Hello,

We make catering equipment and sell it from a catalogue to restaurants and hotels. Customers now ask for a waiter robot in the shape of a waitress, with two trays, that follows a route from kitchen to table. We expect to sell 200 a year as a mid-priced product, so cost matters, but guests see it up close.

Each tray carries 5 kg and takes two 21 cm dinner plates side by side. The lower one must also clear glasses 110 mm tall. Seated guests unload it, so the plates should stand between 600 and 1,000 mm above the floor. Guests send it off themselves, from either side.

Our customers have 600 mm gaps between tables. It should be no wider than that, under 800 mm deep and 1.7 m tall, and turn on the spot within 1.1 m. Two people lift it into a van, so keep it under 65 kg.

It works indoors on hard floors that may be wet, with 1:12 ramps and 8 mm door sills. The route is already laid: magnetic strip 30 to 50 mm wide, with radio tags. It travels at 0.7 m/s and must see people and chairs ahead. From that speed it must stop within 0.3 m on a level wet floor. If power fails it must stay put, even on a ramp, yet staff must be able to push it away. It mustn't fall over when a guest leans on a tray's front edge with 100 N.

One charge must last ten hours. Please stay with 24 V, which our service people know. They must reach the drives and battery without taking the figure apart.

We are a sheet metal and plastics shop. We have no fibre lay-up, and large steel moulds would never pay back at this volume.

Regards

**Design reasoning**

**What the trays do to the base**

The trays set the layout. Two 21 cm plates side by side need about 425 mm, so each tray is 450 by 320. Guests must reach them, so they stand ahead of the body: the lower tray's lip is 453 mm ahead of the neck, while the base ends at 236. That overhang governs turning, tipping and sensing.

I budget 50 kg for the robot. Adding up the pieces gives nearer 56, so I size brakes and castors for 66 kg with both trays full. I estimate the loaded mass centre at 41 mm ahead of the neck and 412 mm up.

For turning, I put two driven wheels directly under the neck. The tray's corner then sweeps a radius of 490 mm, a circle of 0.98 m. Driving at the back with castors in front is simpler, but an axle 150 mm further back gives a circle of about 1.26 m, which is too much. So the drive wheels sit in the middle, with four castors round them.

**Six wheels on an uneven floor**

Six rigid wheels don't work. At the foot of a 1:12 ramp the castors, 334 mm apart, would leave the drive wheels hanging about 7 mm in the air. Springing the castors instead would let the trays nod. I spring the drive wheels and leave the castors rigid.

Each gearmotor is screwed to a 20 mm aluminium swing arm, which pivots 150 mm ahead of the axle. A coil spring sits 212 mm behind the pivot. At about 1.7 N/mm, compressed by 41 mm, it gives 71 N. That is 71 × 212/150 = 100 N at the tyre, and the unit's own weight brings it to 138 N. The wheel moves 12 mm up and 10.2 mm down between rubber buffers.

The reducer hangs to 70 mm above the floor, and to 60 at full droop. The 6 mm bottom plate lies at 70, so it dips 22 mm beneath the gearmotors in a folded channel. Pivot clevises are milled from aluminium bar. Two dowels set each wheel's toe; one stands in a slot, so their spacing needn't be exact.

**Drive and stopping**

A 100 W, 24 V motor gives 0.32 N m. Through a 30:1 planetary reducer at 85% that is 8.2 N m, or 82 N at each 200 mm wheel. The loaded robot needs 54 N in all for the ramp. A sill takes much more: I estimate a push of 150 N for 10 mm, or 7.5 N m per wheel. At 0.7 m/s the motor turns at 2,000 rpm of its 3,000. The reducer's output bearings are rated at 500 N and carry the wheel directly, through a turned steel hub.

For power failure I considered a self-locking worm drive, but staff couldn't push that. I take motors with spring-applied brakes of 0.12 N m. They give 0.12 × 30/0.85/0.1 = 42 N per tyre, 84 N in all, which stops 66 kg from 0.7 m/s in 0.19 m. Braking lifts the swing arms and takes two thirds of its force off the tyres' load. With a friction of 0.3 on a wet floor only 69 N is left, and the distance is 0.23 m. A pull knob on the back of the skirt lifts both brakes through Bowden cables, and its contact holds the drives off.

**Keeping the back down**

The drive wheels carry 276 N of the 647 N. Moments about the front castors leave (647 × 117 − 276 × 158)/334, about 95 N, on the rear pair. Hard braking takes 77 N of that. The battery therefore stands behind the axle, and a 5.4 kg steel bar hangs between the rear castors. The bar alone puts 50 N on them; without it they would lift under braking.

A push of 108 N on the lower lip just starts to rock the robot. Two acetal skids under the front, 3 mm above the floor, then catch it. Their cones also climb the first part of a sill, ahead of the small castor wheels.

**The figure is a cover, the steel carries**

Without lay-up or large moulds, the shells are vacuum-formed ABS, 3 mm thick, in halves that draw straight off; skirt, torso and arms have 1.5 degrees of draft. Head, torso and arms are bonded over ribs that lie across the seams, then filled and painted. Flat closing plates, ribs and the back panel are routed from sheet.

Bonded ABS arms would creep under a standing load. Each arm hides a bent 20 mm square steel tube with a 2 mm wall, bolted to a welded shoulder bar on a 40 mm column. For the worst case I put half of 16 kg (trays, mats, frames, hangers, buttons and payload) on one arm at 274 mm, and the guest's whole 100 N at 453. That makes 67 N m, or about 93 MPa in the tube. The pad at the shoulder sees more, about 115 MPa, because the arm also hangs outside it. Both are mild steel with a yield of 235.

The trays are formed ABS on folded stainless frames. Laser-cut hangers join the frames and carry a touch button on each side. The trays are 195 mm apart; the hands are the lowest thing above the lower mat, at least 124 mm up. Ribbed rubber mats keep the plates from sliding.

**Seeing past the overhang**

Three ultrasonic sensors look level out of the skirt. They don't cover what the trays would hit, so two more hang under the upper tray, at 858 mm. The low sensors' cone of 25 degrees each way would catch the top 26 mm of a tall glass at the front of the lower tray. The upper pair's opens only 15 degrees and passes 3 mm above it. At 240 mm ahead of the lower lip it reaches down to 745 mm, but the upper tray's floor shades it above roughly 945. A magnetic probe and a tag reader under the plate read the route.

**Electrics and leads**

The battery is 24 V, 40 Ah: 960 Wh, or 19 hours at 50 W. The drivers and main board sit on the middle deck, the switchgear on the top plate. The stop button on the back has two contacts; either one drops the drive relay and the brakes, while the logic stays on. Motor leads run forward in a bow, so that the suspension can move. The loom and the stop lead climb the column. Each touch button's lead is pushed through a conduit that is bonded into the arm before it is closed.

**Order of assembly, and service**

The bottom plate takes its sensors, skids, counterweight and drive units first, then the battery, decks and column. The torso arrives with its arms and bolts on at the waist. Head, upper tray, skirt and lower tray follow. The skirt is two screwed halves, so it comes off with the torso in place. For the front half the lower tray comes off first and the robot stands on blocks. The wheels then come off sideways.

**Check against the brief**

- Size: met; 520 wide, 689 deep, 1,500 high. Turning circle: met, 0.98 m.
- Mass under 65 kg: 50 to 56 by estimate, to be weighed. Grips on the steel frame for the two who lift it aren't in the model yet.
- Plates, and glasses of 110 mm: met. Plates stand at about 697 and 892 mm: met.
- Payload of 5 kg per tray: met on stress in the arms; the trays' front overhang is to be load tested.
- Sending off from either side: met, a button on each hanger.
- 0.7 m/s and the 1:12 ramp: met on torque. At the foot of a ramp the skids touch and have to glide, which is to be tested.
- Sill of 8 mm: missed on a wet floor, to be tested on a dry one. I estimate that 10 mm needs a friction of 0.42, at 0.1 m/s. On the same skid cones 8 mm takes hardly less, and at 0.3 the tyres push with only 0.3 × 276/(1 − 0.3 × 2/3) = 103 N. The side skids are only 8 mm up as well, so they scrape over a bare sill, wet or dry. Before release every sill needs a 1:12 wedge on each side, to be tested wet because the skids have to glide on it too; would your customers accept that?
- Stop within 0.3 m: 0.23 m calculated once the brakes grip. The other 0.07 m pass in 0.1 s, so relay and brakes must act within that; to be tested on a wet floor. Down a ramp at full speed it would run much further, so floor tags slow it to 0.3 m/s there.
- Staying put without power: holds on the ramp down to a friction of about 0.22; to be tested wet. Pushing by hand: the release knob frees both brakes, but the force to turn the motors through their reducers isn't shown and must be measured.
- Leaning guest, 100 N: to be tested. It starts to rock at 108 N, and I estimate 350 N to overturn it. The shoulder screws belong in that test: 67 N m over their spacing of 46 mm is 1,450 N across each M5, while friction under a tight 8.8 screw holds about 1,000. The arm can then slip in its 5.5 mm holes, so the joint first needs two dowels or larger screws.
- Seeing ahead: missed close up, to be tested beyond. The low sensors are blind for about the first 160 mm, under the overhang. The upper cones pass above things that only the lower tray would hit, up to about 460 mm ahead of its lip. Between them they leave a gap that closes only about 300 mm ahead of that lip, where a hand at the upper tray's height goes unseen. After every stop it therefore creeps at 0.1 m/s for the first 0.5 m. Before release it also needs contact strips on the base and along the lower tray's lip that drop the drive relay. Still to be worked out are strips that give further than the robot runs on from a creep, a carrier at the tray's thin rim, and a lead that unplugs with the tray. That strip may stand at most 23 mm ahead of the lip, or 100 N on it would rock the robot. Creep, strips and cones are to be tried with feet, hands, chairs and glasses.
- 24 V: met. Route: the probe hangs 28 mm above the floor and the tag reader 50; their reading range on your strip and tags has yet to be confirmed. Ten hours: met, if the average stays near the 50 W that I assume.
- Service access: met, with the blocks as the price.
- Cost: not costed. Quotes for the bought units and the forming tools are needed before release; what may it cost you?

Two weak spots stay. With no sensor at the back, it only drives forward. None looks sideways either, where the trays sweep in a turn, so both need contact strips round their sides. And a hard sideways push at the shoulder topples it. On the wheels alone about 75 N would do, by estimate; the 600 mm gaps would allow at most 40 mm more on each side, which helps little. Four acetal skids therefore stand under the sides of the base, 8 mm above the floor, and catch it after about 6 degrees. A wedged sill still passes 1 mm beneath them. Their edges are 0.21 m beside the mass centre, which moves 0.036 m toward them in the lean. At 1.15 m up, the empty robot then takes about 549 × (0.21 − 0.036)/1.15 = 83 N, which is still not much. So this stays open: ballast low in the base could use the 9 kg left under your 65 and bring at most about 100 N, but the loaded stop on a wet floor would grow to 0.27 m. What push must it stand? They are to be tried by pushing it sideways, empty and with full trays. The model still lacks the lifting grips, the stronger shoulder joint, the sill wedges and the contact strips.

design.py (build123d, millimetres) builds the pieces and their assembly, and ends with product, the parts list, where each made piece names the folder of its shop programs. Its other words: bodies: what moves as one, the first standing still; joins: how the copies of a body hold; joints: a tree, each at 0 in the pose drawn; holds_by: the pair that keeps a setting, or hand, or load; stops: copies that meet at the end of a range; couples: gears, screws, belts and cables; rolls: how it runs on the floor; springs: their two ends; cables: drawn only; order: each copy with the way it comes from, and how far; show: about six seconds of the product at work; along: threaded on before the wire is fixed; carries: the load of its use; yearly: how many are made in a year; spec: the ratings, loads, sizes and flows of such a product; drives: what moves each axis; tools: tool points with their payload; unit: two parts of one bought reducer or screw. Part 1 of 4:

FILE: design.py
"""Two-tray waiter robot: formed shells on a welded frame, over a sprung differential drive. It faces -y."""

import functools
import math
from bisect import bisect
from itertools import accumulate

from build123d import *


SIDES = (1, -1)
FRONT, BACK = -1, 1
UP = (Align.CENTER, Align.CENTER, Align.MIN)
PITCH = {3: 0.5, 4: 0.7, 5: 0.8, 6: 1, 8: 1.25}
CLEAR = {3: 3.4, 4: 4.5, 5: 5.5, 6: 6.6, 8: 9}
INSERT_HOLE = {4: 5, 5: 6}  # for heat-set inserts
BREAK = 0.5  # lead-in chamfer


def corners(x, y):
    return [(x, y), (-x, y), (-x, -y), (x, -y)]


def pair(x, y):
    return [(x, y), (-x, y)]


def bolt_circle(d, count=4, start=45):
    turns = [math.radians(start + 360 * k / count) for k in range(count)]
    return [(d / 2 * math.cos(turn), d / 2 * math.sin(turn)) for turn in turns]


WALL, DRAFT = 3, 1.5  # the draft in degrees
BOND = 0.15  # the thinnest glue line; the adhesive fills up to 1
TRIM = 0.09  # each trimmed edge stands back so far for its cement line
SEAM, WAIST_GAP = 0.5, 2.5  # the skirt's halves are screwed on, and stand back so far from each other and from the torso
RIB_T, RIB_W = 10, 6  # a rib lies across each bonded seam: it locates both halves and laps each by half its thickness
ARM_RIBS = {"back": (0, 0.07, 0.8), "front": (180, 0.07, 0.68)}  # its seam in degrees round the shell, and the shares of the shell's length between which it runs
TORSO_RIBS = {"side": (0, 0.06, 0.29), "shoulder": (0, 0.71, 0.91)}
HEAD_RIB_Z = -105  # where the head's rib ends
JOGGLE_Z, JOGGLE_LAP = (186, 196), 20  # the base band steps in between these heights and laps inside the skirt
HEM_Z, BAND_Z, WAIST_Z, NECK_Z = 30, 200, 873, 1249
CREASE_X, ARM_X, SHOULDER_T = 143, 177, 2
BACK_Y, BACK_FOOT_Z, BACK_RUN_OUT = 70, 918, (12, 30)  # flat pad for the back panel
# z, half width, depth ahead, depth behind, fullness ahead, fullness behind
SKIRT = [(18, 253, 229, 221, 3.1, 3), (30, 257, 233, 225, 3.1, 3), (55, 260, 236, 228, 3.1, 3), (90, 260, 236, 228, 3.1, 3),
         (140, 251, 229, 222, 3.1, 3), (200, 240, 219, 214, 3.1, 2.9), (400, 202, 184, 186, 3.1, 2.7), (620, 156, 139, 146, 2.8, 2.5),
         (765, 124, 106, 115, 2.5, 2.4), (826, 106, 84, 91, 2.3, 2.3), (858, 100, 75, 80, 2.3, 2.3), (888, 100, 75, 80, 2.3, 2.3)]
TORSO = [(861, 100, 75, 80, 2.3, 2.3), (890, 100, 75, 80, 2.3, 2.3), (915, 104, 82, 78, 2.3, 2.4), (953, 118, 106, 77, 2.4, 2.6),
         (993, 138, 130, 77, 2.4, 2.8), (1025, 149, 141, 78, 2.2, 3), (1055, 151, 140, 78, 2.2, 3), (1095, 152, 123, 78, 2.3, 3),
         (1137, 153, 94, 77, 2.4, 2.9), (1162, 151, 75, 69, 2.4, 2.6), (1178, 141, 64, 61, 2.2, 2.2), (1190, 105, 57, 55, 2, 2),
         (1201, 68, 52, 51, 2, 2), (1215, 52, 49, 49, 2, 2), (1227, 50, 49, 49, 2, 2), (1262, 50, 49, 49, 2, 2)]
# z and depth of the sensor slot round the front of the base, and the y between which it runs out toward the seam
SLOT = [(18, 0), (128, 0), (144, 7), (156, 22), (181, 22), (189, 11), (199, 0), (232, 0)]
SLOT_RUN_OUT = (12, 130)
# y and z of the back edge, y and z of the front edge, depth outward, depth inward, fullness outward, fullness inward
ARM = [(6, 1179, -10, 1179, 6, 10, 2, 2), (15, 1177, -19, 1177, 11, 33, 2, 2.4), (27, 1170, -31, 1170, 18, 48, 2, 3),
       (40, 1155, -44, 1155, 27, 54, 2.1, 3.2), (48, 1126, -54, 1126, 35, 55, 2.2, 3.2), (47, 1070, -53, 1070, 39, 52, 2.2, 3.1),
       (42, 1018, -48, 1018, 42, 40, 2.2, 2.6), (39, 978, -43, 978, 43, 28, 2.2, 2.2), (37, 928, -40, 938, 44, 27, 2.2, 2.1),
       (35, 880, -41, 912, 45, 27, 2.2, 2.1), (23, 841, -48, 895, 45, 27, 2.2, 2.1), (-10, 822, -62, 885, 45, 27, 2.2, 2.1),
       (-60, 818, -85, 880, 43, 27, 2.2, 2.1), (-120, 821, -125, 875, 39, 27, 2.2, 2.2), (-175, 826, -175, 872, 36, 27, 2.2, 2.2),
       (-235, 827, -235, 873, 43, 31, 2.3, 2.3), (-272, 830, -272, 872, 39, 29, 2.3, 2.3), (-292, 837, -292, 866, 26, 21, 2.1, 2.1),
       (-300, 844, -300, 859, 11, 11, 2, 2)]

# Head: three tangent arcs from crown to neck, about its centre
HEAD_Z = 1372
CROWN_R, CHEEK_R, CHEEK_ANGLE, CHIN_R = 128, 136, 35, 124
EAR_R, EAR_TIP_X, EAR_Z, EAR_BLEND = 60, 153, 10, 14
SPIGOT_D, SPIGOT_Z, SPIGOT_BLEND = 90.8, 1229, 2  # the head's own neck, inside the torso's
COLLAR_D, COLLAR_BORE, COLLAR_H, COLLAR_CHAMFER = SPIGOT_D - 2 * (WALL + BOND), 58, 20, 1
NECK_SCREW_Z, NECK_SCREW_TURNS = 1239, (45, 90, 135)
VISOR_W, VISOR_H, VISOR_Z, VISOR_CORNER, VISOR_BOW, VISOR_T = 198, 124, -2, 22, (6, 8), 2
VISOR_LAP = 8
EYES, EYE_D = pair(48, 0), 24
VOICE_HOLES, VOICE_HOLE_D = pair(10, -46), 6
CAMERA_AT, CAMERA_D = (0, 2), 22
CAMERA_HOLE, CAMERA_L = 18.5, 18
LENS_D, LENS_BORE, LENS_BACK, LENS_FLOOR, LENS_SCREWS, LENS_THREAD = 42, 20, -15, -2, pair(15.5, 0), 8

# Scarf: z, degrees round the body from +x, width, thickness
SCARF_COLLAR = [(1175, -86, 8, 7), (1185, -66, 12, 9), (1195, -42, 26, 16), (1200, -12, 36, 18), (1207, 35, 28, 14), (1209, 90, 24, 12),
                (1207, 145, 28, 14), (1200, 192, 36, 18), (1193, 222, 36, 18), (1183, 248, 24, 13), (1175, 264, 12, 9)]
SCARF_TAIL = [(1172, -91, 12, 9), (1150, -92, 22, 10), (1125, -93, 25, 9), (1100, -94, 20, 7), (1078, -94, 4, 3)]
SCARF_KNOT = [(1186, -90, 8, 8), (1181, -90, 26, 17), (1172, -90, 28, 19), (1163, -91, 20, 15), (1158, -91, 8, 6)]

# Trays and their carrier
TRAY_W, TRAY_D, TRAY_H, TRAY_CORNER, TRAY_T = 450, 320, 22, 48, 3
TRAY_RIM, TRAY_SLOPE, TRAY_FOOT_R, TRAY_BROW_R = 11, 13, 6, 9
TRAYS = [(-255, 883), (-293, 688)]  # y of the middle, z of the frame under it
TRAY_FLOOR = TRIM + TRAY_T  # the underside is the free side in forming, and stands a little proud
TRAY_SCREWS = [*pair(ARM_X, 115), *pair(ARM_X, 10)]
MAT_W, MAT_T, MAT_RIB, MAT_PITCH = 378, 4, (4, 2.5, 1.5), 7  # rib: foot, crest, height
MATS = [(256, 0), (200, -28)]  # depth, and y from the middle of its tray
MAT_POCKET = (11, 3)  # over the screw heads
CARRIER_T, CARRIER_HALF, CARRIER_FLANGE, CARRIER_Y, CARRIER_TIP_R, HANGER_T = 2.5, 231, 22, (-45, 145), 4, 2
CARRIER_WINDOW, CARRIER_CORNER, CARRIER_SCREW_Y, CARRIER_SCREW_DROP = (300, 110), 15, (-20, 120), 14
CARRIER_BREAK = 0.3  # guests' hands reach the frames' cut edges, which are brushed back so far
# One edge of the hanger and then the other, as y and z: top bar, slanted web, foot
HANGER = [(-110, 879), (-110, 861), (-126, 861), (-157, 708), (-125, 708), (-125, 686),
          (-338, 686), (-338, 708), (-301, 708), (-270, 861), (-290, 861), (-290, 879)]
BUTTON_Y, BUTTON_Z, BUTTON_W, BUTTON_T, BUTTON_FACE_T, BUTTON_SEAM = -205, 812, 80, 17, 2, (8, 0.6)
BUTTON_SCREWS, BUTTON_CABLE_Z, CABLE_HOLE = pair(30, 0), 843, 8  # wall-box centres of 60
CONDUIT_D, CONDUIT_BORE, CONDUIT_BEND, CONDUIT_X, CONDUIT_ENDS = 8, 6, 20, 192, (133, 220)  # outside the arm's steel tube
CONDUIT_HOLE = CONDUIT_D + 2 * BOND
TRAY_SONARS, TRAY_SONAR_Z = pair(128, -268), 858  # under the upper tray, between the hands; their cone clears 110 mm glasses on the lower one
SENSOR_BRACKET, SENSOR_BRACKET_T, SENSOR_BRACKET_TIP_R = (28, 22, 42), 3, 8  # width, foot, leg
LEAD_GROMMET_AT, LEAD_GROMMET_HOLE = (0, 838), 18  # takes the tray sensors' leads and passes their plugs
DISH_D, DISH_H, DISHES = 212, 20, pair(107, -238)

# Chassis
CASTOR_H = 70  # catalogue height of a 50 mm plate castor
PLATE_Z, PLATE_T, PLATE_GAP, DECK_T, TOP_T = CASTOR_H, 6, 4, 3, 4
CHANNEL_FLOOR, CHANNEL_DROP, CHANNEL_END = 20, 22, 47  # the plate dips at 45 degrees under the gearmotors: half its floor, its depth, half its width
PILLAR_AF, PILLAR_H, PILLAR_THREAD, PILLARS = 14, 130, 16, corners(122, 120)
FLOOR_Z = PLATE_Z + PLATE_T
DECK_Z = FLOOR_Z + PILLAR_H
TOP_Z = DECK_Z + DECK_T + PILLAR_H
DECK_SIZE, DECK_CORNER = (276, 270), 16
WELL_X, WELL_Y, EAR_X, EAR_Y, WELL_CORNER = 149, 104, 173, 52, 4  # each wheel well is open to the side; an ear in it carries the guide pin
HEM_RAIL_T, HEM_RAIL_W, HEM_SCREW_TURNS, BACK_SCREW_TURNS = 12, 24, (31, 90, 149), (36, 70, 110, 144)
HEM_RAIL_ENDS = {FRONT: 2, BACK: WELL_Y + 2}  # the back rail stays on the plate, and leaves the wheels their way out
WAIST_RING_Z, WAIST_RING_T, WAIST_RING_PLAY, WAIST_SCREW_Z, INSERT_DEPTH = 855, 30, 1, 862, 11
WAIST_SCREW_TURNS = {"skirt front": (68, 112), "skirt back": (40, 140)}  # the front pair is reached between the forearms
HEM_RAIL_RELIEF = 10  # over the tips of the outer castor screws
WAIST_HOLE, WAIST_WASHER, WAIST_SCREW_L = 9, (15, 1), 12  # the hem sets the skirt's height; its top floats 2.5 each way under the washers
TAB_W, TAB_BOND, TAB_TIP, TAB_BEND, TAB_R, TAB_TURNS = 30, 22, 12, 10, 24, (1, 7.5)  # the bend, in degrees, leads the other half in
TAB_HEIGHTS = {"skirt front": (270, 480), "skirt back": (370, 580)}
# With 5 kg on each tray the mass centre lies 117 behind the front castors' treads and 412 up: the rear castors carry 95 N, and 18 N under the hardest braking.
# 108 N on the lower tray's lip rocks the robot 3 degrees onto its skids. Overturning it takes 350 N there, or 22 J; at 0.7 m/s it carries 16.
# Its front creeps up a 10 mm sill with a push of 150 N and a friction of 0.42: the skids climb the first 7, and the front castors the rest.
# Without wedges the side skids then scrape over an 8 mm sill, and catch on a higher one.
CASTORS = [*pair(144, 158), *pair(124, -176)]  # as far out as they can swivel inside the hem
CASTOR_PLATE, CASTOR_HOLES, CASTOR_WHEEL, CASTOR_TRAIL = (60, 2), corners(24, 24), (50, 20), 18
SKIDS, SKID_Z, SKID_D, SKID_GRIP, SKID_BORE, SKID_HOLE, SKID_SLEEVE = pair(62, -211), 3, 28, 35, 11, 8.1, (8, 6.2)
SKID_SOLE, SKID_FOOT, SKID_RISE, SKID_RIM, SKID_BACK = 14, 48, 8, 4, 6  # a cone of 25 degrees, whose rim is above a 10 mm sill
SIDE_SKIDS, SIDE_SKID_Z, SIDE_SKID_CHAMFER = corners(203, 125), 8, 4  # they catch a sideways lean at 6 degrees, and clear a wedged 8 mm sill
WEIGHT, WEIGHT_Y, WEIGHT_SCREWS, WEIGHT_THREAD = (190, 90, 40), 160, pair(80, 26), 16  # flat bar between the rear castors, level with the hem
TIP_RELIEF = (8, 2)  # across and deep, where a piece covers the tip of a screw in the bottom plate
GROMMET_HOLE, GROMMET_SQUEEZE = 22, 0.6

# Drive unit, along the axle from the middle of the robot
WHEEL_D, WHEEL_W, TRACK, TYRE_T, WEB_T = 200, 40, 390, 15, 5
AXLE_Z = WHEEL_D / 2
RATIO = 30
ENCODER_AT, BRAKE_AT, MOTOR_AT, REDUCER_AT, OUTPUT_AT = 6, 24, 40, 112, 164
ENCODER_GLAND, BRAKE_GLAND, MOTOR_GLAND, GLAND_Y = 15, 32, 47, -38
MOTOR_D, BRAKE_D, REDUCER_D, REDUCER_PILOT, REDUCER_SCREWS = 57, 50, 60, 40, bolt_circle(52)  # 60 mm planetary flange
SHAFT_D, SHAFT_L, SHAFT_COLLAR, SHAFT_THREAD = 14, 35, (17, 5), 12.5  # DIN 332 centre hole M5
KEY_W, KEY_L, KEY_SEAT, KEYWAY_TO = 5, 25, 4, 9.3  # DIN 6885 key
SWING_T, SWING_R, PIVOT_R, PIVOT_Y, SPRING_Y, TAIL_H, TAIL_END = 20, 38, 13, -150, 62, 12, 75
SWING_NECK_Y, SWING_NECK_R = -95, 40
RECESS_D, RECESS_DEPTH, GUIDE_HOLE = REDUCER_D + 1, 12, 11
SWING_AT = OUTPUT_AT - RECESS_DEPTH
SWING_FACE = SWING_AT + SWING_T
HUB_AT = OUTPUT_AT + SHAFT_COLLAR[1]  # the hub stands against the collar, and the reducer's two output bearings carry the wheel
HUB_D, HUB_FLANGE_D, HUB_FLANGE_T, HUB_PILOT, END_WASHER = 28, 56, 7, (30, 4), (22, 3)
WEB_AT = (TRACK + WHEEL_W) / 2 - WEB_T
WHEEL_SCREWS = bolt_circle(44)
FIT = 0.04  # comes off a shaft that slides or runs
# Hand release: a lever behind each brake lifts its armature, and one knob pulls both levers by Bowden cables
LEVER_AT, LEVER_PIVOT, LEVER_ARM, LEVER_W, LEVER_T, LEVER_PIN, ABUTMENT_AT = 29, 20, 20, 8, 2, 2.5, 37
RELEASE_PULL, RELEASE_L, RELEASE_WALL, RELEASE_STEM, RELEASE_YOKE, RELEASE_CABLES = 6, 42, 6, 8, (14, 4), pair(3, 0)
BOWDEN_D, BOWDEN_BEND = 4, 25
LEVER_SWING = round(math.degrees(math.asin(RELEASE_PULL / LEVER_ARM)), 1)

# Suspension
SWING_X = SWING_AT + SWING_T / 2
PIVOT_D, BUSH_D, BUSH_GRIP, BUSH_L, BUSH_FLANGE = 12, 14, 0.04, 8, (20, 1.5)
CLEVIS_Y, CLEVIS_W, CLEVIS_D, CLEVIS_H, CLEVIS_BASE, CLEVIS_LEAD_IN, CLEVIS_THREAD = -136, 48, 54, 39, 6, 1, 12
CLEVIS_FIXINGS = [(x, y + 11) for x, y in corners(18, 8)]  # behind the front castor's plate
CLEVIS_SCREWS, CLEVIS_DOWELS = CLEVIS_FIXINGS[::2], CLEVIS_FIXINGS[1::2]  # the dowels hold the wheel's toe within 0.05 degrees
DOWEL_D, DOWEL_L, DOWEL_FIT, DOWEL_DEPTH = 5, 12, 0.02, 8  # so much tight in the plate, and free in the clevis
DOWEL_SLOT_L = 6  # the second dowel stands in a slot that points at the first, and takes up the scatter of their distance
DOWEL_SPAN = Vector(CLEVIS_DOWELS[1]) - Vector(CLEVIS_DOWELS[0])
DOWEL_SLOT_TURN = math.degrees(math.atan2(DOWEL_SPAN.Y, DOWEL_SPAN.X))
CLEVIS_SLOT = SWING_T + 2 * BUSH_FLANGE[1] + 0.8
PIN_HEAD, PIN_GROOVE, PIN_TIP, PIN_CHAMFER = (16, 3), (9, 1.15), 4, 0.8  # DIN 6799 clip
STEM_D, STEM_L, STEM_THREAD, STEM_HEAD = 8, 100, 9.5, (13, 5.5, 4)  # ISO 7379 shoulder screw
GUIDE_D, GUIDE_FLANGE, BUFFER_D, BUFFER_T = 14, (22, 4), 14, 3
SPRING_D, SPRING_WIRE, SPRING_COILS, SPRING_FREE = 20, 2, 16, 107  # 71 N: each tyre bears on the floor with 138 N, and with 102 N at full droop
SPRING_Z, SPRING_TOP = AXLE_Z + TAIL_H / 2, FLOOR_Z + STEM_L - GUIDE_FLANGE[1]
BUFFER_REACH = SPRING_Y - PIVOT_Y + BUFFER_D / 2
# Degrees of the swing arm: 12 mm up and 10.2 down at the wheel. The foot or crest of a 1:12 ramp takes 7.2, a 10 mm sill under the castors 5.3.
BUMP, DROOP = 4.6, round(math.degrees(math.atan((SPRING_Z - TAIL_H - FLOOR_Z - BUFFER_T) / BUFFER_REACH)), 1)
BUMP_Z = round(SPRING_Z + BUFFER_REACH * math.tan(math.radians(BUMP)), 1) + BUFFER_T

# Frame
TUBE, TUBE_WALL, TUBE_R = 40, 2, 4
FLANGE_SIZE, FLANGE_T, FLANGE_CORNER, FLANGE_BOLTS, FLANGE_VENT = (110, 90), 8, 10, corners(40, 30), 20
LOOM_D, STOP_LEAD_D, LOOM_Y, LOOM_NOTCH, TIE_HEIGHTS = 8, 5, -36, (36, 17), (540, 660)
COLUMN_Z = TOP_Z + TOP_T + FLANGE_T
SHOULDER_Z, PAD_SIZE, PAD_RISE, PAD_T, SHOULDER_CABLE = 1052, (44, 122), 37, 4, (-30, 53)
PAD_BOLTS = [(0, 38), (0, 84)]  # both above the bar, where a straight driver passes over the column
SUPPORT, SUPPORT_R, SUPPORT_BEND, SUPPORT_TOP, SUPPORT_END = 20, 3, 60, 1148, -262
BOSS_D, BOSS_L, BOSS_THREAD = 14, 24, 14
SUPPORT_Z = TRAYS[0][1] - CARRIER_T - BOSS_L - SUPPORT / 2

# Electrics
BATTERY, BATTERY_Y, BATTERY_LEADS_Y, BATTERY_PLAY = (210, 106, 122), 123, 153, 0.3  # behind the axle, against the weight of the trays
FOAM, FOAM_SQUEEZED = (20, 90, 6), 4
BATTERY_Z = FLOOR_Z + FOAM_SQUEEZED
CLAMP_H = FOAM_SQUEEZED + BATTERY[2]
CLAMP_W, CLAMP_T, CLAMP_FOOT, CLAMP_LIP, CLAMP_HOLE, CLAMP_X, SIDE_CLAMP_Y = 30, 2, 22, 14, 14, 55, -32
CLAMP_HOLE_D = 6.6  # wide, to set each clamp to the pack
DRIVERS, DRIVER, DRIVER_SCREWS = pair(86, -45), (72, 104, 34), [(0, 57), (0, -57)]
RAIL_X, RAIL_Y, RAIL_L, RAIL_H, RAIL_SCREWS = 35, 92, 190, 7.5, pair(86, 0)  # EN 60715 top hat, 35 x 7.5
FUSE_X, PLUS_X, LOGIC_FUSE_X, RELAY_X, LINK_FUSE_X, MINUS_X, GEAR_L, GEAR_WIRE_Z = -35, -11, 8, 38, 66, 92, 80, (24, 14)
DRIVER_POWER, DRIVER_BUS, DRIVER_MOTOR, DRIVER_ENCODER, DRIVER_BRAKE = (5, 43), (24, 43), (18, -17), (18, -40), (5, -40)  # sockets on its top
GEAR_POLES = 8
BOARD_T, STANDOFF_H, BOARD_HOLE, BOARD_CORNER = 1.6, 10, 3.2, 3
MAIN_Y, MAIN_SIZE, MAIN_HOLES = 78, (180, 90), [*corners(85, 40), *corners(33, 40)]
MAIN_PLUGS = {"driver +x": (66, -37), "sonar +x": (44, -37), "probe": (22, -37), "sonar high": (0, -37), "reader": (-22, -37),
              "sonar -x": (-44, -37), "driver -x": (-66, -37), "loom": (-78, 0), "supply": (68, 36), "coil": (48, 37), "charger": (-48, 37),
              "tray +x": (11, -20), "tray -x": (-11, -20), "stop": (-58, -19), "release": (84, 13)}
HUB_SIZE, HUB_HOLES, STRAP, STRAP_T = (76, 120), [*pair(12, 54), *pair(12, -38)], (32, 120), 6
HUB_PLUGS = {"loom": (0, -50), "speaker": (27, -24), "screen": (27, -2), "touch +x": (27, 20), "eye +x": (27, 42),
             "power": (-27, -2), "touch -x": (-27, 20), "eye -x": (-27, 42)}
EYE_PLUG = (0, -14)
PROBE, PROBE_Y, PROBE_Z, PROBE_SCREWS = (140, 17, 30), -178, 43, pair(50, 0)
PROBE_BRACKET, PROBE_BRACKET_T, PROBE_BRACKET_SCREWS = (120, 28, 36), 2, pair(45, 18)
READER, READER_Y, READER_SCREWS = (90, 60, 20), -95, pair(52, 0)
FLOOR_HOLES = [(0, PROBE_Y - PROBE[1] / 2), (0, READER_Y)]
DECK_HOLES = [*pair(32, -62), (0, READER_Y), (33, 14)]
TOP_HOLES = [*pair(86, -2), (MAIN_PLUGS["loom"][0], MAIN_Y + MAIN_PLUGS["loom"][1])]
SONAR_D, SONAR_L, SONAR_BARB, SLOT_SONARS, HIGH_SONAR = 18.5, 22, 0.4, pair(135, 168.5), (0, 510)
SEAT_D, SEAT_HOLE, SEAT_BORE, SEAT_FLANGE, SEAT_SAG = 24, 24.4, 20.5, (34, 2), {"base band": 0.9, "skirt front": 0.4}  # sag: of the skin's inside over the flange
SOCKET_AT, SOCKET_HOLE, SWITCH_AT, RELEASE_AT = (0, 118), 16.2, (0, 255), (64, 255)
HATCH_Z, HATCH, HATCH_CORNER = 515, (114, 250), 12
COVER, COVER_CORNER, COVER_T, COVER_SUNK, COVER_LAND, COVER_SLOPE = (150, 290), 24, 3, 13, 3, 20
COVER_SCREWS, COVER_BOSS, VENT_Z, VENT_D = corners(66, 105), (16, 10), 70, 4
VENTS = [(0, 0), *bolt_circle(20, 6, 0), *bolt_circle(40, 12, 0)]
SCREEN_Z, SCREEN, SCREEN_BEZEL, SCREEN_SCREWS = 1048, (126, 82, 16), (150, 100, 4), corners(55, 46)
STOP_AT, STOP_HOLE, POWER_AT, POWER_HOLE = (0, 1122), 22.3, (-37, 1117), 19.2  # 22 and 19 mm panel switches
SPEAKER_Z, SPEAKER_W, SPEAKER_SCREWS = 962, 54, corners(22, 22)
# One side of the back panel and of the opening under it, as x and z
PANEL, PANEL_CORNER, PANEL_T, PANEL_FIXINGS = [(54, 920), (80, 990), (80, 1150)], 16, 3, [*pair(68, 1130), *pair(48, 940)]
OPENING, OPENING_CORNER = [(33, 932), (67, 992), (67, 1100), (45, 1139)], 8


# Shaping

def rod(d, low, high, mode=Mode.ADD):
    with Locations((0, 0, low)):
        Cylinder(d / 2, high - low, align=UP, mode=mode)


def bore(d, low, high):
    rod(d, low, high, Mode.SUBTRACT)


def block(width, depth, low, high, mode=Mode.ADD):
    with Locations((0, 0, low)):
        Box(width, depth, high - low, align=UP, mode=mode)


def blind_thread(size, face, depth):
    """A tapped hole from the face at that z, downward if depth is negative, drilled three pitches deeper."""
    bore(size, *sorted((face, face + depth)))
    bore(round(size - PITCH[size] + 0.01, 1), *sorted((face, face + depth + math.copysign(3 * PITCH[size], depth))))


def holes(d, spots):
    """Round holes in the sketch that is being drawn."""
    with Locations(*spots):
        Circle(d / 2, mode=Mode.SUBTRACT)


def rims(builder, *circles):
    """The round edges about z with these diameters and heights."""
    return [edge for edge in builder.edges().filter_by(GeomType.CIRCLE)
            if any(abs(2 * edge.radius - d) < 1e-3 and (edge.arc_center - Vector(0, 0, z)).length < 1e-3 for d, z in circles)]


def shifted(spots, *origins):
    return [(x0 + x, y0 + y) for x0, y0 in origins for x, y in spots]


def folded(line, thickness, width, plane):
    """Sheet of that width along a line of bends in its middle plane; the inside radius is one thickness."""
    with BuildPart() as sheet:
        with BuildSketch(plane):
            with BuildLine():
                FilletPolyline(*line, radius=1.5 * thickness)
                offset(amount=thickness / 2, kind=Kind.INTERSECTION, side=Side.BOTH)
            make_face()
            ends = [Vector(tip) + (Vector(tip) - Vector(near)).normalized() * thickness for tip, near in (line[:2], line[:-3:-1])]
            with Locations(*ends):
                Rectangle(2 * thickness, 2 * thickness, mode=Mode.SUBTRACT)
        extrude(amount=width / 2, both=True)
    return sheet.part


def square_tube(size, radius):
    with BuildSketch() as section:
        RectangleRounded(size, size, radius)
        RectangleRounded(size - 2 * TUBE_WALL, size - 2 * TUBE_WALL, radius - TUBE_WALL, mode=Mode.SUBTRACT)
    return section.sketch


# The skin

def flowing(rows, sizes):
    """A smooth run through the rows that never overshoots them: the row at any share of its length, which the first sizes measure."""
    steps = [math.dist(a[:sizes], b[:sizes]) for a, b in zip(rows, rows[1:])]
    rates = [[(v - u) / h for u, v in zip(a, b)] for a, b, h in zip(rows, rows[1:], steps)]
    between = [[2 * p * q / (p + q) if p * q > 0 else 0 for p, q in zip(a, b)] for a, b in zip(rates, rates[1:])]
    slopes = [rates[0], *between, rates[-1]]
    marks = [0, *accumulate(steps)]

    def row(share):
        k = min(max(bisect(marks, share * marks[-1]) - 1, 0), len(steps) - 1)
        t, h = (share * marks[-1] - marks[k]) / steps[k], steps[k]
        return [(1 + 2 * t) * (1 - t) ** 2 * a + t * (1 - t) ** 2 * h * p + t * t * (3 - 2 * t) * b + t * t * (t - 1) * h * q
                for a, b, p, q in zip(rows[k], rows[k + 1], slopes[k], slopes[k + 1])]

    return row


def solve(rising, value):
    """The share between 0 and 1 at which a rising function has that value."""
    low, high = 0, 1
    for _ in range(40):
        middle = (low + high) / 2
        low, high = (middle, high) if rising(middle) < value else (low, middle)
    return low


def oval(turn, half, depth, fullness, steep=1):
    """A point of a half section, across and along the draw. It leans in from the seam by the draft, and runs straight on behind the seam."""
    c, s = math.cos(turn), math.sin(turn)
    lean = min(math.tan(math.radians(DRAFT)) * steep * depth, half / 4)
    if s < 0:
        return math.copysign(half - lean * s, c), depth * s
    r = (abs(c) ** fullness + s ** fullness) ** (-1 / fullness)
    return (half - lean * r * s) * r * c, depth * r * s


def upright_skin(rows, side):
    """The front or back of the skirt or torso: the point at a share of its length and a turn from the seam."""
    row = flowing(rows, 2)

    def skin(share, turn):
        z, half, ahead, behind, full_ahead, full_behind = row(share)
        under, over = row(share - 0.02), row(share + 0.02)
        steep = min(math.hypot(1, (over[1] - under[1]) / (over[0] - under[0])), 4)
        x, y = oval(turn, half, *((ahead, full_ahead) if side == FRONT else (behind, full_behind)), steep)
        return Vector(x, side * y, z)

    return skin


def eased(value, start, end):
    """Rises smoothly from 0 at the start to 1 at the end."""
    run = min(max((value - start) / (end - start), 0), 1)
    return run * run * (3 - 2 * run)


def band_skin():
    """The foot of the skirt's front."""
    skirt, slot = upright_skin(SKIRT, FRONT), flowing(SLOT, 2)
    share_at = functools.cache(lambda z: solve(lambda share: skirt(share, 0).Z, z))

    def skin(share, turn):
        z, depth = slot(share)
        p = skirt(share_at(z), turn)
        sunk = Vector(p.X, p.Y).normalized() * (depth * eased(-p.Y, *SLOT_RUN_OUT))
        if z > JOGGLE_Z[0]:
            normal = outward("skirt front", share_at(z), turn)
            sunk += Vector(normal.X, normal.Y) * ((WALL + BOND) * eased(z, *JOGGLE_Z) / (1 - normal.Z ** 2))
        return p - sunk + Vector(0, 0, z - p.Z)

    return skin


def arm_skin(side):
    """The outer (1) or inner (-1) half of the arm on the +x side, about its parting plane."""
    row = flowing(ARM, 5)

    def skin(share, turn):
        y0, z0, y1, z1, out, inward, full_out, full_in = row(share)
        back, front = Vector(0, y0, z0), Vector(0, y1, z1)
        across, x = oval(turn, (back - front).length / 2, *((out, full_out) if side > 0 else (inward, full_in)))
        return (back + front) / 2 + (back - front).normalized() * across + Vector(side * x, 0, 0)

    return skin


# skin, direction of draw, least number of sections, closed at its ends
FORMS = {"skirt front": (upright_skin(SKIRT, FRONT), (0, -1, 0), 60, False),
         "skirt back": (upright_skin(SKIRT, BACK), (0, 1, 0), 60, False),
         "base band": (band_skin(), (0, -1, 0), 90, False),
         "torso front": (upright_skin(TORSO, FRONT), (0, -1, 0), 60, False),
         "torso back": (upright_skin(TORSO, BACK), (0, 1, 0), 60, False),
         "arm outer": (arm_skin(1), (1, 0, 0), 90, True),
         "arm inner": (arm_skin(-1), (-1, 0, 0), 90, True)}


def outward(form, share, turn):
    skin, step = FORMS[form][0], 0.001
    normal = (skin(share, turn + step) - skin(share, turn - step)).cross(skin(share + step, turn) - skin(share - step, turn)).normalized()
    return normal * (1 if form in ("skirt back", "torso back", "arm outer") else -1)


def cross_section(form, share, inset):
    """The outline of a half shell at that share of its length, set in square to the skin. The first and the last stay flat."""
    skin, draw, _, closed = FORMS[form]
    along, spots = (skin(share, 0) - skin(share, math.pi)).cross(Vector(draw)).normalized(), []
    for turn in (k * math.pi / 24 for k in range(-1, 26)):
        normal = outward(form, share, turn) if inset else Vector()
        if inset and share in (0, 1):
            rise = normal.dot(along)
            normal = normal + along * (math.copysign(1, rise) - rise) if closed else (normal - along * rise) / (1 - rise * rise)
        spots.append(skin(share, turn) - normal * inset)
    return Wire([Edge.make_spline(spots, parameters=list(range(len(spots)))), Edge.make_line(spots[-1], spots[0])])


@functools.cache
def half_body(form, inset=0):
    """The solid under one half shell, cut at the seam; with an inset, the room that far inside it. Only a cubic loft is free of ripples."""
    _, draw, least, _ = FORMS[form]
    for steps in range(least, 2 * least):
        body = Solid.make_loft([cross_section(form, k / steps, inset) for k in range(steps + 1)])
        if all(face.geom_adaptor().VDegree() <= 3 for face in body.faces().filter_by(GeomType.BSPLINE)):
            return body.split(Plane((0, 0, 0), z_dir=draw), Keep.TOP)


def round_shell(form, z, degrees):
    """The plane that touches an upright shell from outside at that height, so many degrees from the seam on +x."""
    skin = FORMS[form][0]
    share, turn = solve(lambda s: skin(s, 0).Z, z), math.radians(degrees)
    normal = outward(form, share, turn)
    return Plane(skin(share, turn), x_dir=Vector(0, 0, 1).cross(normal), z_dir=normal)


def on_shell(form, x, z):
    """The plane that touches an upright shell from outside at x and z."""
    skin = FORMS[form][0]
    share = solve(lambda s: skin(s, 0).Z, z)
    return round_shell(form, z, 180 * solve(lambda t: -skin(share, math.pi * t).X, -x))


def plan(z, inset):
    """The skirt's outline at a height where it is upright, set in all round."""
    halves = [[round_shell(form, z, 7.5 * k).offset(-inset).origin for k in range(25)] for form in ("skirt front", "skirt back")]
    seam = halves[0][0].X
    with BuildSketch() as outline:
        with BuildLine():
            for half in halves:
                Spline((seam, 0), *[(p.X, p.Y) for p in half[1:-1]], (-seam, 0))
        make_face()
    return outline.sketch


@functools.cache
def torso_back_body(inset=0):
    """The back of the torso with its flat pad, which runs out toward the waist."""
    pad, (out, down) = BACK_Y - inset, BACK_RUN_OUT
    with BuildPart() as body:
        add(half_body("torso back", inset))
        with BuildSketch(Plane.YZ):
            Polygon((pad, BACK_FOOT_Z), (pad + out, BACK_FOOT_Z - down), (pad + out, NECK_Z), (pad, NECK_Z), align=None)
        extrude(amount=ARM_X, both=True, mode=Mode.SUBTRACT)
    return body.part


def trim(at, toward):
    """Keeps what lies on that side of the point."""
    split(bisect_by=Plane(at, z_dir=toward).offset(TRIM), keep=Keep.TOP)


def upright_shell(side, body, room, low, high, seam=0):
    with BuildPart() as shell:
        add(body)
        add(room, mode=Mode.SUBTRACT)
        trim((0, side * seam, 0), (0, side, 0))
        trim((0, 0, low), (0, 0, 1))
        trim((0, 0, high), (0, 0, -1))
    return shell.part


def head_profile(inset, blend=False):
    """Half the head's section, from the crown down to the spigot."""
    bend = math.radians(CHEEK_ANGLE)
    cheek_centre = Vector(CROWN_R - CHEEK_R, 0)
    chin_centre = cheek_centre + Vector(math.cos(bend), -math.sin(bend)) * (CHEEK_R - CHIN_R)
    neck_r, bottom = SPIGOT_D / 2 - inset, SPIGOT_Z - HEAD_Z - 12 - inset
    chin_angle = math.degrees(math.acos((neck_r - chin_centre.X) / (CHIN_R - inset)))
    root = chin_centre.Y - (CHIN_R - inset) * math.sin(math.radians(chin_angle))
    with BuildSketch() as profile:
        with BuildLine():
            CenterArc((0, 0), CROWN_R - inset, 90, -90)
            CenterArc(cheek_centre, CHEEK_R - inset, 0, -CHEEK_ANGLE)
            CenterArc(chin_centre, CHIN_R - inset, -CHEEK_ANGLE, CHEEK_ANGLE - chin_angle)
            Polyline((neck_r, root), (neck_r, bottom), (0, bottom), (0, CROWN_R - inset))
        make_face()
        if blend:
            fillet(profile.vertices().sort_by_distance((neck_r, root))[0], SPIGOT_BLEND + inset)
    return profile.sketch


@functools.cache
def head_body(inset=0, ears=True):
    """The head with its ears and its spigot, about its centre; with an inset, the room that far inside it."""
    with BuildPart() as head:
        with BuildSketch(Plane.XZ):
            add(head_profile(inset, blend=ears))
        revolve(axis=Axis.Z)
    with BuildPart() as whole:
        add(head.part, rotation=(0, 0, 135))
        if ears:
            with Locations(*[(side * (EAR_TIP_X - EAR_R), 0, EAR_Z) for side in SIDES]):
                Sphere(EAR_R - inset, rotation=(0, 90, 0))
            creases = [edge for edge in whole.edges() if all(100 < abs((edge @ t).X) < CROWN_R and abs((edge @ t).Y) < EAR_R for t in (0, 0.3, 0.5, 1))]
            fillet(creases, EAR_BLEND + inset)
    return whole.part


def head_half(side):
    with BuildPart() as half:
        add(head_body())
        add(head_body(WALL), mode=Mode.SUBTRACT)
        split(bisect_by=Plane.XY.offset(SPIGOT_Z - HEAD_Z), keep=Keep.TOP)
        trim((0, 0, 0), (0, side, 0))
    return half.part


def visor_outline(inset=0):
    """The visor from the front: four bowed sides with round corners."""
    w, h = VISOR_W / 2 - inset, VISOR_H / 2 - inset
    x, z = w - VISOR_BOW[1], h - VISOR_BOW[0]
    with BuildSketch() as outline:
        with BuildLine():
            for side in SIDES:
                ThreePointArc((-x, VISOR_Z + side * z), (0, VISOR_Z + side * h), (x, VISOR_Z + side * z))
                ThreePointArc((side * x, VISOR_Z - z), (side * w, VISOR_Z), (side * x, VISOR_Z + z))
        make_face()
        fillet(outline.vertices(), VISOR_CORNER - inset)
    return outline.sketch


def on_visor(x, z):
    """The plane that touches the inside of the visor at x and z, about the head's centre."""
    point = Vector(x, -math.sqrt((CROWN_R + BOND) ** 2 - x * x - z * z), z)
    return Plane(point, x_dir=Vector(0, 0, 1).cross(point), z_dir=point)


def tray_body(inset=0):
    """The dish of a tray, filled to its rim, under a slab that reaches beyond it; with an inset, its hollow."""
    lean, rim_z = math.atan2(TRAY_SLOPE, TRAY_H - TRAY_T), TRAY_H - TRAY_T + inset
    with BuildPart() as dish:
        for z in (inset, rim_z):
            back = TRAY_RIM + inset / math.cos(lean) + (TRAY_H - TRAY_T - z) * math.tan(lean)
            with BuildSketch(Plane.XY.offset(z)):
                RectangleRounded(TRAY_W - 2 * back, TRAY_D - 2 * back, TRAY_CORNER - back)
        loft(ruled=True)
        fillet(dish.edges().group_by(Axis.Z)[0], TRAY_FOOT_R - inset)
        block(TRAY_W + TRAY_H, TRAY_D + TRAY_H, rim_z, TRAY_H + TRAY_T)
        brow = dish.edges().filter_by_position(Axis.Z, rim_z - TRIM, rim_z + TRIM)
        fillet([edge for edge in brow if abs(edge.center().X) < TRAY_W / 2 and abs(edge.center().Y) < TRAY_D / 2], TRAY_BROW_R - TRAY_T + inset)
    return dish.part


def draped(stations):
    """Rolled cloth that lies on the torso."""
    planes = [round_shell("torso back", z, turn % 360) if turn % 360 < 180 else round_shell("torso front", z, -turn % 360) for z, turn, _, _ in stations]
    middles = [plane.offset(thickness / 2 + BOND).origin for plane, (_, _, _, thickness) in zip(planes, stations)]
    sections = []
    for k, (_, _, width, thickness) in enumerate(stations):
        way = middles[min(k + 1, len(middles) - 1)] - middles[max(k - 1, 0)]
        sections.append(Wire([Edge.make_ellipse(width / 2, thickness / 2, Plane(middles[k], x_dir=way.cross(planes[k].z_dir), z_dir=way))]))
    return Solid.make_loft(sections)


# Where things sit on the skin; each plane's z points out of the robot
BACK_PAD = Plane((0, BACK_Y, 0), x_dir=(-1, 0, 0), z_dir=(0, 1, 0))
SONAR_SKINS = [*[on_shell("base band", x, z) for x, z in SLOT_SONARS], on_shell("skirt front", *HIGH_SONAR)]
# All three sensors look level and straight ahead; x points the way that the skin slopes back. The lower tray lies 34 degrees off the upper one's axis.
SONAR_SEATS = [Plane(skin.origin, x_dir=(skin.z_dir.X, 0, skin.z_dir.Z), z_dir=(0, -1, 0)) for skin in SONAR_SKINS]
SONAR_SLANTS = [round(skin.z_dir.get_angle(Vector(0, -1, 0)), 1) for skin in SONAR_SKINS]
SONAR_RISES = [round(SEAT_D / 2 * math.tan(math.radians(slant)), 1) for slant in SONAR_SLANTS]
SONARS = [seat.offset(rise) for seat, rise in zip(SONAR_SEATS, SONAR_RISES)]
TRAY_SONAR_SEATS = [Plane((x, y, TRAY_SONAR_Z), x_dir=(1, 0, 0), z_dir=(0, -1, 0)) for x, y in TRAY_SONARS]
LEAD_GROMMET_SEAT = on_shell("skirt front", *LEAD_GROMMET_AT)
SOCKET_SEAT, SWITCH_SEAT, RELEASE_SEAT = [on_shell("skirt back", *spot) for spot in (SOCKET_AT, SWITCH_AT, RELEASE_AT)]
COVER_SEAT = on_shell("skirt back", 0, HATCH_Z).offset(-COVER_SUNK)
COVER_SCREW_SEATS = [COVER_SEAT.location * Pos(*spot) for spot in COVER_SCREWS]
WAIST_SCREW_SEATS = [round_shell(form, WAIST_SCREW_Z, turn) for form, turns in WAIST_SCREW_TURNS.items() for turn in turns]
BACK_SCREW_SEATS = [round_shell("skirt back", FLOOR_Z + HEM_RAIL_T / 2, turn) for turn in BACK_SCREW_TURNS]
NECK_RAYS = [Vector(1, 0, 0).rotate(Axis.Z, turn) for turn in NECK_SCREW_TURNS]
NECK_SCREW_SEATS = [Plane(ray * TORSO[-1][2] + Vector(0, 0, NECK_SCREW_Z), z_dir=ray) for ray in NECK_RAYS]
COLLAR_SEATS = [Plane(ray * COLLAR_D / 2 + Vector(0, 0, NECK_SCREW_Z - SPIGOT_Z), z_dir=ray) for ray in NECK_RAYS]
HEM_SCREWS = [tuple(round(v) for v in tuple(round_shell(form, FLOOR_Z, turn).offset(-WALL - HEM_RAIL_W / 2).origin)[:2])
              for form in ("skirt front", "skirt back") for turn in HEM_SCREW_TURNS]
HAND_POSTS_Y = sorted({TRAYS[0][0] + y for _, y in TRAY_SCREWS})


def on_pad(spots, z=0):
    """Places on the torso's back pad, from x and z of the robot."""
    return [BACK_PAD.location * Pos(-x, z + rise) for x, rise in spots]


def through_wall(d, seats):
    with Locations(*seats):
        Cylinder(d / 2, 8 * WALL, mode=Mode.SUBTRACT)


# Shells

SKIRT_TOP = WAIST_Z - WAIST_GAP
SKIRT_FRONT_HOLES = [(WAIST_HOLE, WAIST_SCREW_SEATS[:2]), (LEAD_GROMMET_HOLE, [LEAD_GROMMET_SEAT])]


def make_skirt_front():
    with BuildPart() as skirt:
        add(upright_shell(FRONT, half_body("skirt front"), half_body("skirt front", WALL), BAND_Z, SKIRT_TOP, SEAM))
        through_wall(SEAT_HOLE, SONAR_SEATS[2:])
        for d, seats in SKIRT_FRONT_HOLES:
            through_wall(d, seats)
    return skirt.part


def make_base_band():
    with BuildPart() as band:
        add(upright_shell(FRONT, half_body("base band"), half_body("base band", WALL), HEM_Z, BAND_Z + JOGGLE_LAP, SEAM))
        through_wall(SEAT_HOLE, SONAR_SEATS[:2])
    return band.part


def sensor_seat(form, slant, rise):
    """A cup that looks through the skin at a slant; its flange is bonded to the skin's inside, and the sensor snaps into its floor."""
    flange_d, flange_t = SEAT_FLANGE
    land = Plane.XY.rotated((0, slant, 0)).offset(-WALL - SEAT_SAG[form])
    with BuildPart() as seat:
        rod(SEAT_D, -SONAR_L, rise)
        split(bisect_by=land.offset(-flange_t / 2), keep=Keep.TOP)
        with Locations(land):
            rod(flange_d, -flange_t, 0)
        bore(SEAT_BORE, -SONAR_L, rise - WALL)
        bore(SONAR_D, -SONAR_L, rise)
        chamfer(rims(seat, (SONAR_D, rise)), BREAK)
    return seat.part


def make_low_sensor_seat():
    return sensor_seat("base band", SONAR_SLANTS[0], SONAR_RISES[0])


def make_high_sensor_seat():
    return sensor_seat("skirt front", SONAR_SLANTS[2], SONAR_RISES[2])


def hatch_outline():
    with BuildSketch() as hatch:
        with Locations((0, HATCH_Z)):
            RectangleRounded(*HATCH, HATCH_CORNER)
    return hatch.sketch


def cover_outline(margin=0):
    with BuildSketch() as outline:
        RectangleRounded(COVER[0] + 2 * margin, COVER[1] + 2 * margin, COVER_CORNER + margin)
    return outline.sketch


@functools.cache
def skirt_back_body(inset=0):
    """The back of the skirt with the flat seat of its cover, sunk in between gentle slopes."""
    slope = math.radians(COVER_SLOPE)
    with BuildPart() as body:
        add(half_body("skirt back", inset))
        for rise in (0, COVER_SUNK + 2 * WALL):
            with BuildSketch(COVER_SEAT.offset(rise - inset)):
                add(cover_outline(COVER_LAND + rise / math.tan(slope) + inset * math.tan(slope / 2)))
        loft(ruled=True, mode=Mode.SUBTRACT)
    return body.part


SKIRT_BACK_HOLES = [(CLEAR[4], COVER_SCREW_SEATS + BACK_SCREW_SEATS), (WAIST_HOLE, WAIST_SCREW_SEATS[2:]), (SOCKET_HOLE, [SOCKET_SEAT]),
                    (STOP_HOLE, [SWITCH_SEAT, RELEASE_SEAT])]


def make_skirt_back():
    with BuildPart() as skirt:
        add(upright_shell(BACK, skirt_back_body(), skirt_back_body(WALL), HEM_Z, SKIRT_TOP, SEAM))
        with BuildSketch(BACK_PAD):
            add(hatch_outline())
        extrude(amount=SKIRT[0][3], mode=Mode.SUBTRACT)
        for d, seats in SKIRT_BACK_HOLES:
            through_wall(d, seats)
    return skirt.part


def make_back_cover():
    with BuildPart() as cover:
        with BuildSketch():
            add(cover_outline())
            holes(CLEAR[4], COVER_SCREWS)
            holes(VENT_D, shifted(VENTS, (0, VENT_Z)))
        extrude(amount=COVER_T)
    return cover.part


def make_cover_boss():
    with BuildPart() as boss:
        rod(COVER_BOSS[0], 0, COVER_BOSS[1])
        bore(INSERT_HOLE[4], 0, COVER_BOSS[1])
    return boss.part


BACK_RAIL_SEATS = [Plane(Pos(0, 0, -FLOOR_Z) * seat.offset(-WALL - BOND).location) for seat in BACK_SCREW_SEATS]
OUTER_CASTOR_SCREWS = [max(shifted(CASTOR_HOLES, castor), key=lambda spot: math.hypot(*spot)) for castor in CASTORS]


def hem_rail(side):
    with BuildPart() as rail:
        with BuildSketch():
            add(plan(FLOOR_Z, WALL + BOND))
            add(plan(FLOOR_Z, WALL + HEM_RAIL_W), mode=Mode.SUBTRACT)
            holes(INSERT_HOLE[5], HEM_SCREWS)
            holes(HEM_RAIL_RELIEF, OUTER_CASTOR_SCREWS)
        extrude(amount=HEM_RAIL_T)
        split(bisect_by=Plane((0, side * HEM_RAIL_ENDS[side], 0), z_dir=(0, side, 0)), keep=Keep.TOP)
    return rail.part


def make_front_hem_rail():
    """Bonded into the base band, and comes off with it."""
    return hem_rail(FRONT)


def make_back_hem_rail():
    """Stays on the bottom plate; the back of the skirt is screwed to it from outside."""
    with BuildPart() as rail:
        add(hem_rail(BACK))
        with Locations(*BACK_RAIL_SEATS):
            bore(INSERT_HOLE[4], -INSERT_DEPTH, 1)
    return rail.part


def make_seam_tab():
    """Bonded by its underside, at x < 0, into one half of the skirt; its tip reaches behind the other half."""
    with BuildPart() as tab:
        with BuildSketch(Plane.YZ) as section:
            Rectangle(TAB_W, WALL, align=(Align.CENTER, Align.MIN))
        extrude(amount=-TAB_BOND)
        revolve(section.sketch, Axis((0, 0, WALL + TAB_R), (0, -1, 0)), TAB_BEND)
        extrude(tab.faces().sort_by(Axis.X)[-1], amount=TAB_TIP)
    return tab.part


def tab_place(form, z, turns):
    near, far = [round_shell(form, z, turn).offset(-WALL - TRIM) for turn in turns]
    along = (near.origin - far.origin).normalized()
    return Plane(near.origin, x_dir=along, z_dir=along * near.z_dir.dot(along) - near.z_dir).location

TABS = [tab_place(form, z, turns) for form, heights in TAB_HEIGHTS.items() for z in heights for turns in (TAB_TURNS, [180 - turn for turn in TAB_TURNS])]
WAIST_RING_SEATS = [Plane(Pos(0, 0, -WAIST_RING_Z) * seat.offset(-WALL - BOND).location) for seat in WAIST_SCREW_SEATS]


def make_waist_ring():
    with BuildPart() as ring:
        with BuildSketch():
            add(plan(WAIST_Z, WALL + BOND))
            RectangleRounded(*[size + 2 * WAIST_RING_PLAY for size in FLANGE_SIZE], FLANGE_CORNER + WAIST_RING_PLAY, mode=Mode.SUBTRACT)
        extrude(amount=WAIST_RING_T)
        with Locations(*WAIST_RING_SEATS):
            bore(INSERT_HOLE[4], -INSERT_DEPTH, 1)
    return ring.part


def torso_half(side, body, room):
    with BuildPart() as half:
        add(upright_shell(side, body, room, WAIST_Z, NECK_Z))
        for hand in SIDES:
            trim((hand * CREASE_X, 0, 0), (-hand, 0, 0))
    return half.part


def make_torso_front():
    return torso_half(FRONT, half_body("torso front"), half_body("torso front", WALL))


def both_sides(side, corner):
    """An outline on the back pad, from its corners on one side."""
    with BuildSketch() as outline:
        Polygon(*side, *[(-x, z) for x, z in side[::-1]], align=None)
        fillet(outline.vertices(), corner)
    return outline.sketch


PANEL_SEATS = on_pad(PANEL_FIXINGS)
TORSO_BACK_HOLES = [(CLEAR[4], PANEL_SEATS + NECK_SCREW_SEATS)]


def make_torso_back():
    with BuildPart() as torso:
        add(torso_half(BACK, torso_back_body(), torso_back_body(WALL)))
        with BuildSketch(BACK_PAD):
            add(both_sides(OPENING, OPENING_CORNER))
        extrude(amount=2 * WALL, both=True, mode=Mode.SUBTRACT)
        for d, seats in TORSO_BACK_HOLES:
            through_wall(d, seats)
    return torso.part


def make_back_panel():
    """Carries the screen, both buttons and the loudspeaker, and comes off with them; a hand then reaches the board and the shoulder screws."""
    with BuildPart() as panel:
        with BuildSketch():
            add(both_sides(PANEL, PANEL_CORNER))
            with Locations((0, SCREEN_Z)):
                RectangleRounded(SCREEN[0] + 1, SCREEN[1] + 1, 4, mode=Mode.SUBTRACT)
            for d, (x, z) in ((STOP_HOLE, STOP_AT), (POWER_HOLE, POWER_AT)):
                holes(d, [(-x, z)])
            holes(VENT_D, shifted(VENTS, (0, SPEAKER_Z)))
            holes(CLEAR[3], shifted(SCREEN_SCREWS, (0, SCREEN_Z)) + shifted(SPEAKER_SCREWS, (0, SPEAKER_Z)))
            holes(CLEAR[4], PANEL_FIXINGS)
        extrude(amount=PANEL_T)
    return panel.part


def seam_rib(forms, flat, degrees, first, last):
    """A strip along the inside of a seam, drawn on the plane flat; its edge meets whichever half closes in sooner."""
    def edge_at(share):
        seam, spots = FORMS[forms[0]][0](share, math.radians(degrees)), []
        for form in forms:
            skin, draw = FORMS[form][:2]

            def inside(part):
                turn = abs(math.radians(degrees) - part)
                return skin(share, turn) - outward(form, share, turn) * (WALL + BOND)

            spot = inside(solve(lambda part: inside(part).dot(Vector(draw)), RIB_T / 2))
            spots.append(spot - Vector(draw) * (RIB_T / 2))
        normal = outward(forms[0], share, math.radians(degrees))
        return flat.to_local_coords(min(spots, key=lambda spot: (spot - seam).dot(normal))), flat.to_local_coords(normal)

    steps = round(60 * (last - first)) + 4
    edge = [edge_at(first + (last - first) * k / steps) for k in range(steps + 1)]
    outer = [(spot.X, spot.Y) for spot, _ in edge]
    inner = [tuple(spot - Vector(normal.X, normal.Y).normalized() * RIB_W)[:2] for spot, normal in edge]
    with BuildPart() as rib:
        with BuildSketch():
            with BuildLine():
                Spline(*outer)
                Spline(*inner)
                Line(outer[0], inner[0])
                Line(outer[-1], inner[-1])
            make_face()
        extrude(amount=RIB_T, dir=(0, 0, 1))
    return rib.part


def make_torso_side_rib():
    return seam_rib(("torso front", "torso back"), Plane.XZ, *TORSO_RIBS["side"])


def make_torso_shoulder_rib():
    return seam_rib(("torso front", "torso back"), Plane.XZ, *TORSO_RIBS["shoulder"])


def make_arm_back_rib():
    return seam_rib(("arm outer", "arm inner"), Plane.YZ, *ARM_RIBS["back"])


def make_arm_front_rib():
    return seam_rib(("arm outer", "arm inner"), Plane.YZ, *ARM_RIBS["front"])


def make_head_rib():
    """Runs from jaw to jaw over the crown, and bridges the ears."""
    inset = WALL + BOND + round(RIB_T ** 2 / (8 * CROWN_R), 1)
    with BuildPart() as rib:
        with BuildSketch():
            add(head_profile(inset))
            add(head_profile(inset + RIB_W), mode=Mode.SUBTRACT)
            mirror(about=Plane.YZ)
        extrude(amount=RIB_T, dir=(0, 0, 1))
        split(bisect_by=Plane((0, HEAD_RIB_Z, 0), z_dir=(0, 1, 0)), keep=Keep.TOP)
    return rib.part


ARM_ROOT_X = CREASE_X + 2 * SHOULDER_T


@functools.cache
def arm_half(form):
    with BuildPart() as half:
        add(half_body(form))
        add(half_body(form, WALL), mode=Mode.SUBTRACT)
        trim((0, 0, 0), FORMS[form][1])
        with Locations(*[(0, y) for y in HAND_POSTS_Y]):
            bore(BOSS_D + 2 * BOND, SUPPORT_Z, TRAYS[0][1])
        if form == "arm inner":
            trim((ARM_ROOT_X - ARM_X, 0, 0), (1, 0, 0))
        else:
            with Locations(Plane.YZ.location * Pos(BUTTON_Y, BUTTON_CABLE_Z)):
                bore(CONDUIT_HOLE, 1, ARM_X)
    return half.part


def mirrored(part):
    with BuildPart() as twin:
        add(part)
        mirror(about=Plane.YZ, mode=Mode.REPLACE)
    return twin.part


def make_left_arm_outer():
    return arm_half("arm outer")


def make_left_arm_inner():
    return arm_half("arm inner")


def make_right_arm_outer():
    return mirrored(arm_half("arm outer"))


def make_right_arm_inner():
    return mirrored(arm_half("arm inner"))


def conduit_corners(side):
    """From inside the torso through the shoulder, down the arm, round the elbow and out at the wrist."""
    (start, end), (y, z) = CONDUIT_ENDS, (SHOULDER_CABLE[0], SHOULDER_Z + SHOULDER_CABLE[1])
    return [(side * start, y, z), (side * CONDUIT_X, y, z), (side * CONDUIT_X, -5, SUPPORT_Z + 25), (side * CONDUIT_X, -SUPPORT_BEND, BUTTON_CABLE_Z),
            (side * CONDUIT_X, BUTTON_Y, BUTTON_CABLE_Z), (side * end, BUTTON_Y, BUTTON_CABLE_Z)]


def make_conduit(side):
    """Bonded into the arm before it is closed; the touch button's lead is pushed through it from the shoulder."""
    way = conduit_corners(side)
    with BuildPart() as conduit:
        with BuildLine():
            FilletPolyline(*way, radius=CONDUIT_BEND)
        with BuildSketch(Plane(way[0], z_dir=(side, 0, 0))):
            Circle(CONDUIT_D / 2)
            Circle(CONDUIT_BORE / 2, mode=Mode.SUBTRACT)
        sweep()
    return conduit.part


def closing_plate(forms, x):
    """Closes these shells where they are trimmed at x; the arm's bosses and its conduit pass through."""
    cut = Plane((x, 0, SHOULDER_Z), x_dir=(0, 1, 0), z_dir=(1, 0, 0))
    with BuildPart() as plate:
        with BuildSketch():
            for form in forms:
                face = half_body(form).split(cut, Keep.TOP).faces().filter_by(cut).sort_by(Axis.X)[0]
                add(Face(face.outer_wire().transform_shape(cut.forward_transform)))
            holes(BOSS_D + 2 * BOND, PAD_BOLTS)
            holes(CONDUIT_HOLE, [SHOULDER_CABLE])
        extrude(amount=SHOULDER_T, dir=(0, 0, 1))
        trim((0, plate.part.bounding_box().max.Y, 0), (0, -1, 0))
    return plate.part


def make_shoulder_plate():
    """Closes the torso's arm hole."""
    return closing_plate(("torso front", "torso back"), CREASE_X)


def make_arm_plate():
    """Closes the root of the arm. It lies dry against the shoulder plate, which makes the crease, so that the arm unscrews."""
    return closing_plate(("arm inner",), ARM_ROOT_X - ARM_X)


def make_head_front():
    with BuildPart() as head:
        add(head_half(FRONT))
        with BuildSketch(Plane.XZ):
            add(visor_outline(VISOR_LAP))
        extrude(amount=EAR_TIP_X, mode=Mode.SUBTRACT)
    return head.part


SPIGOT_SEATS = [Plane(ray * SPIGOT_D / 2 + Vector(0, 0, NECK_SCREW_Z - HEAD_Z), z_dir=ray) for ray in NECK_RAYS]


def make_head_back():
    with BuildPart() as head:
        add(head_half(BACK))
        through_wall(CLEAR[4], SPIGOT_SEATS)
    return head.part


def make_neck_collar():
    with BuildPart() as collar:
        rod(COLLAR_D, 0, COLLAR_H)
        bore(COLLAR_BORE, 0, COLLAR_H)
        chamfer(rims(collar, (COLLAR_D, COLLAR_H), (COLLAR_BORE, COLLAR_H)), COLLAR_CHAMFER)
        with Locations(*COLLAR_SEATS):
            bore(INSERT_HOLE[4], -(COLLAR_D - COLLAR_BORE) / 2 - 1, 1)
    return collar.part


def make_visor():
    with BuildPart() as visor:
        add(head_body(-BOND - VISOR_T, ears=False))
        add(head_body(-BOND, ears=False), mode=Mode.SUBTRACT)
        with BuildSketch(Plane.XZ):
            add(visor_outline())
        extrude(amount=EAR_TIP_X, mode=Mode.INTERSECT)
        through_wall(EYE_D, [on_visor(*eye) for eye in EYES])
        through_wall(VOICE_HOLE_D, [on_visor(*hole) for hole in VOICE_HOLES])
        through_wall(CAMERA_HOLE, [on_visor(*CAMERA_AT)])
    return visor.part


def lens_profile():
    """Radius and z from the face of an eye lens to the back of its flange, which follows the inside of the visor."""
    stem, rim = EYE_D / 2 - 0.1, LENS_D / 2
    under_visor = [(r, -round(r * r / (2 * CROWN_R) + BOND, 1)) for r in (stem, rim)]
    return [(stem - 0.5, VISOR_T), (stem, VISOR_T - 0.5), *under_visor, (rim, LENS_BACK)]


def make_eye_lens():
    with BuildPart() as lens:
        with BuildSketch(Plane.XZ):
            Polygon((0, LENS_BACK), *lens_profile()[::-1], (0, VISOR_T), align=None)
        revolve(axis=Axis.Z)
        bore(LENS_BORE, LENS_BACK, LENS_FLOOR)
        with Locations(*LENS_SCREWS):
            blind_thread(3, LENS_BACK, LENS_THREAD)
    return lens.part
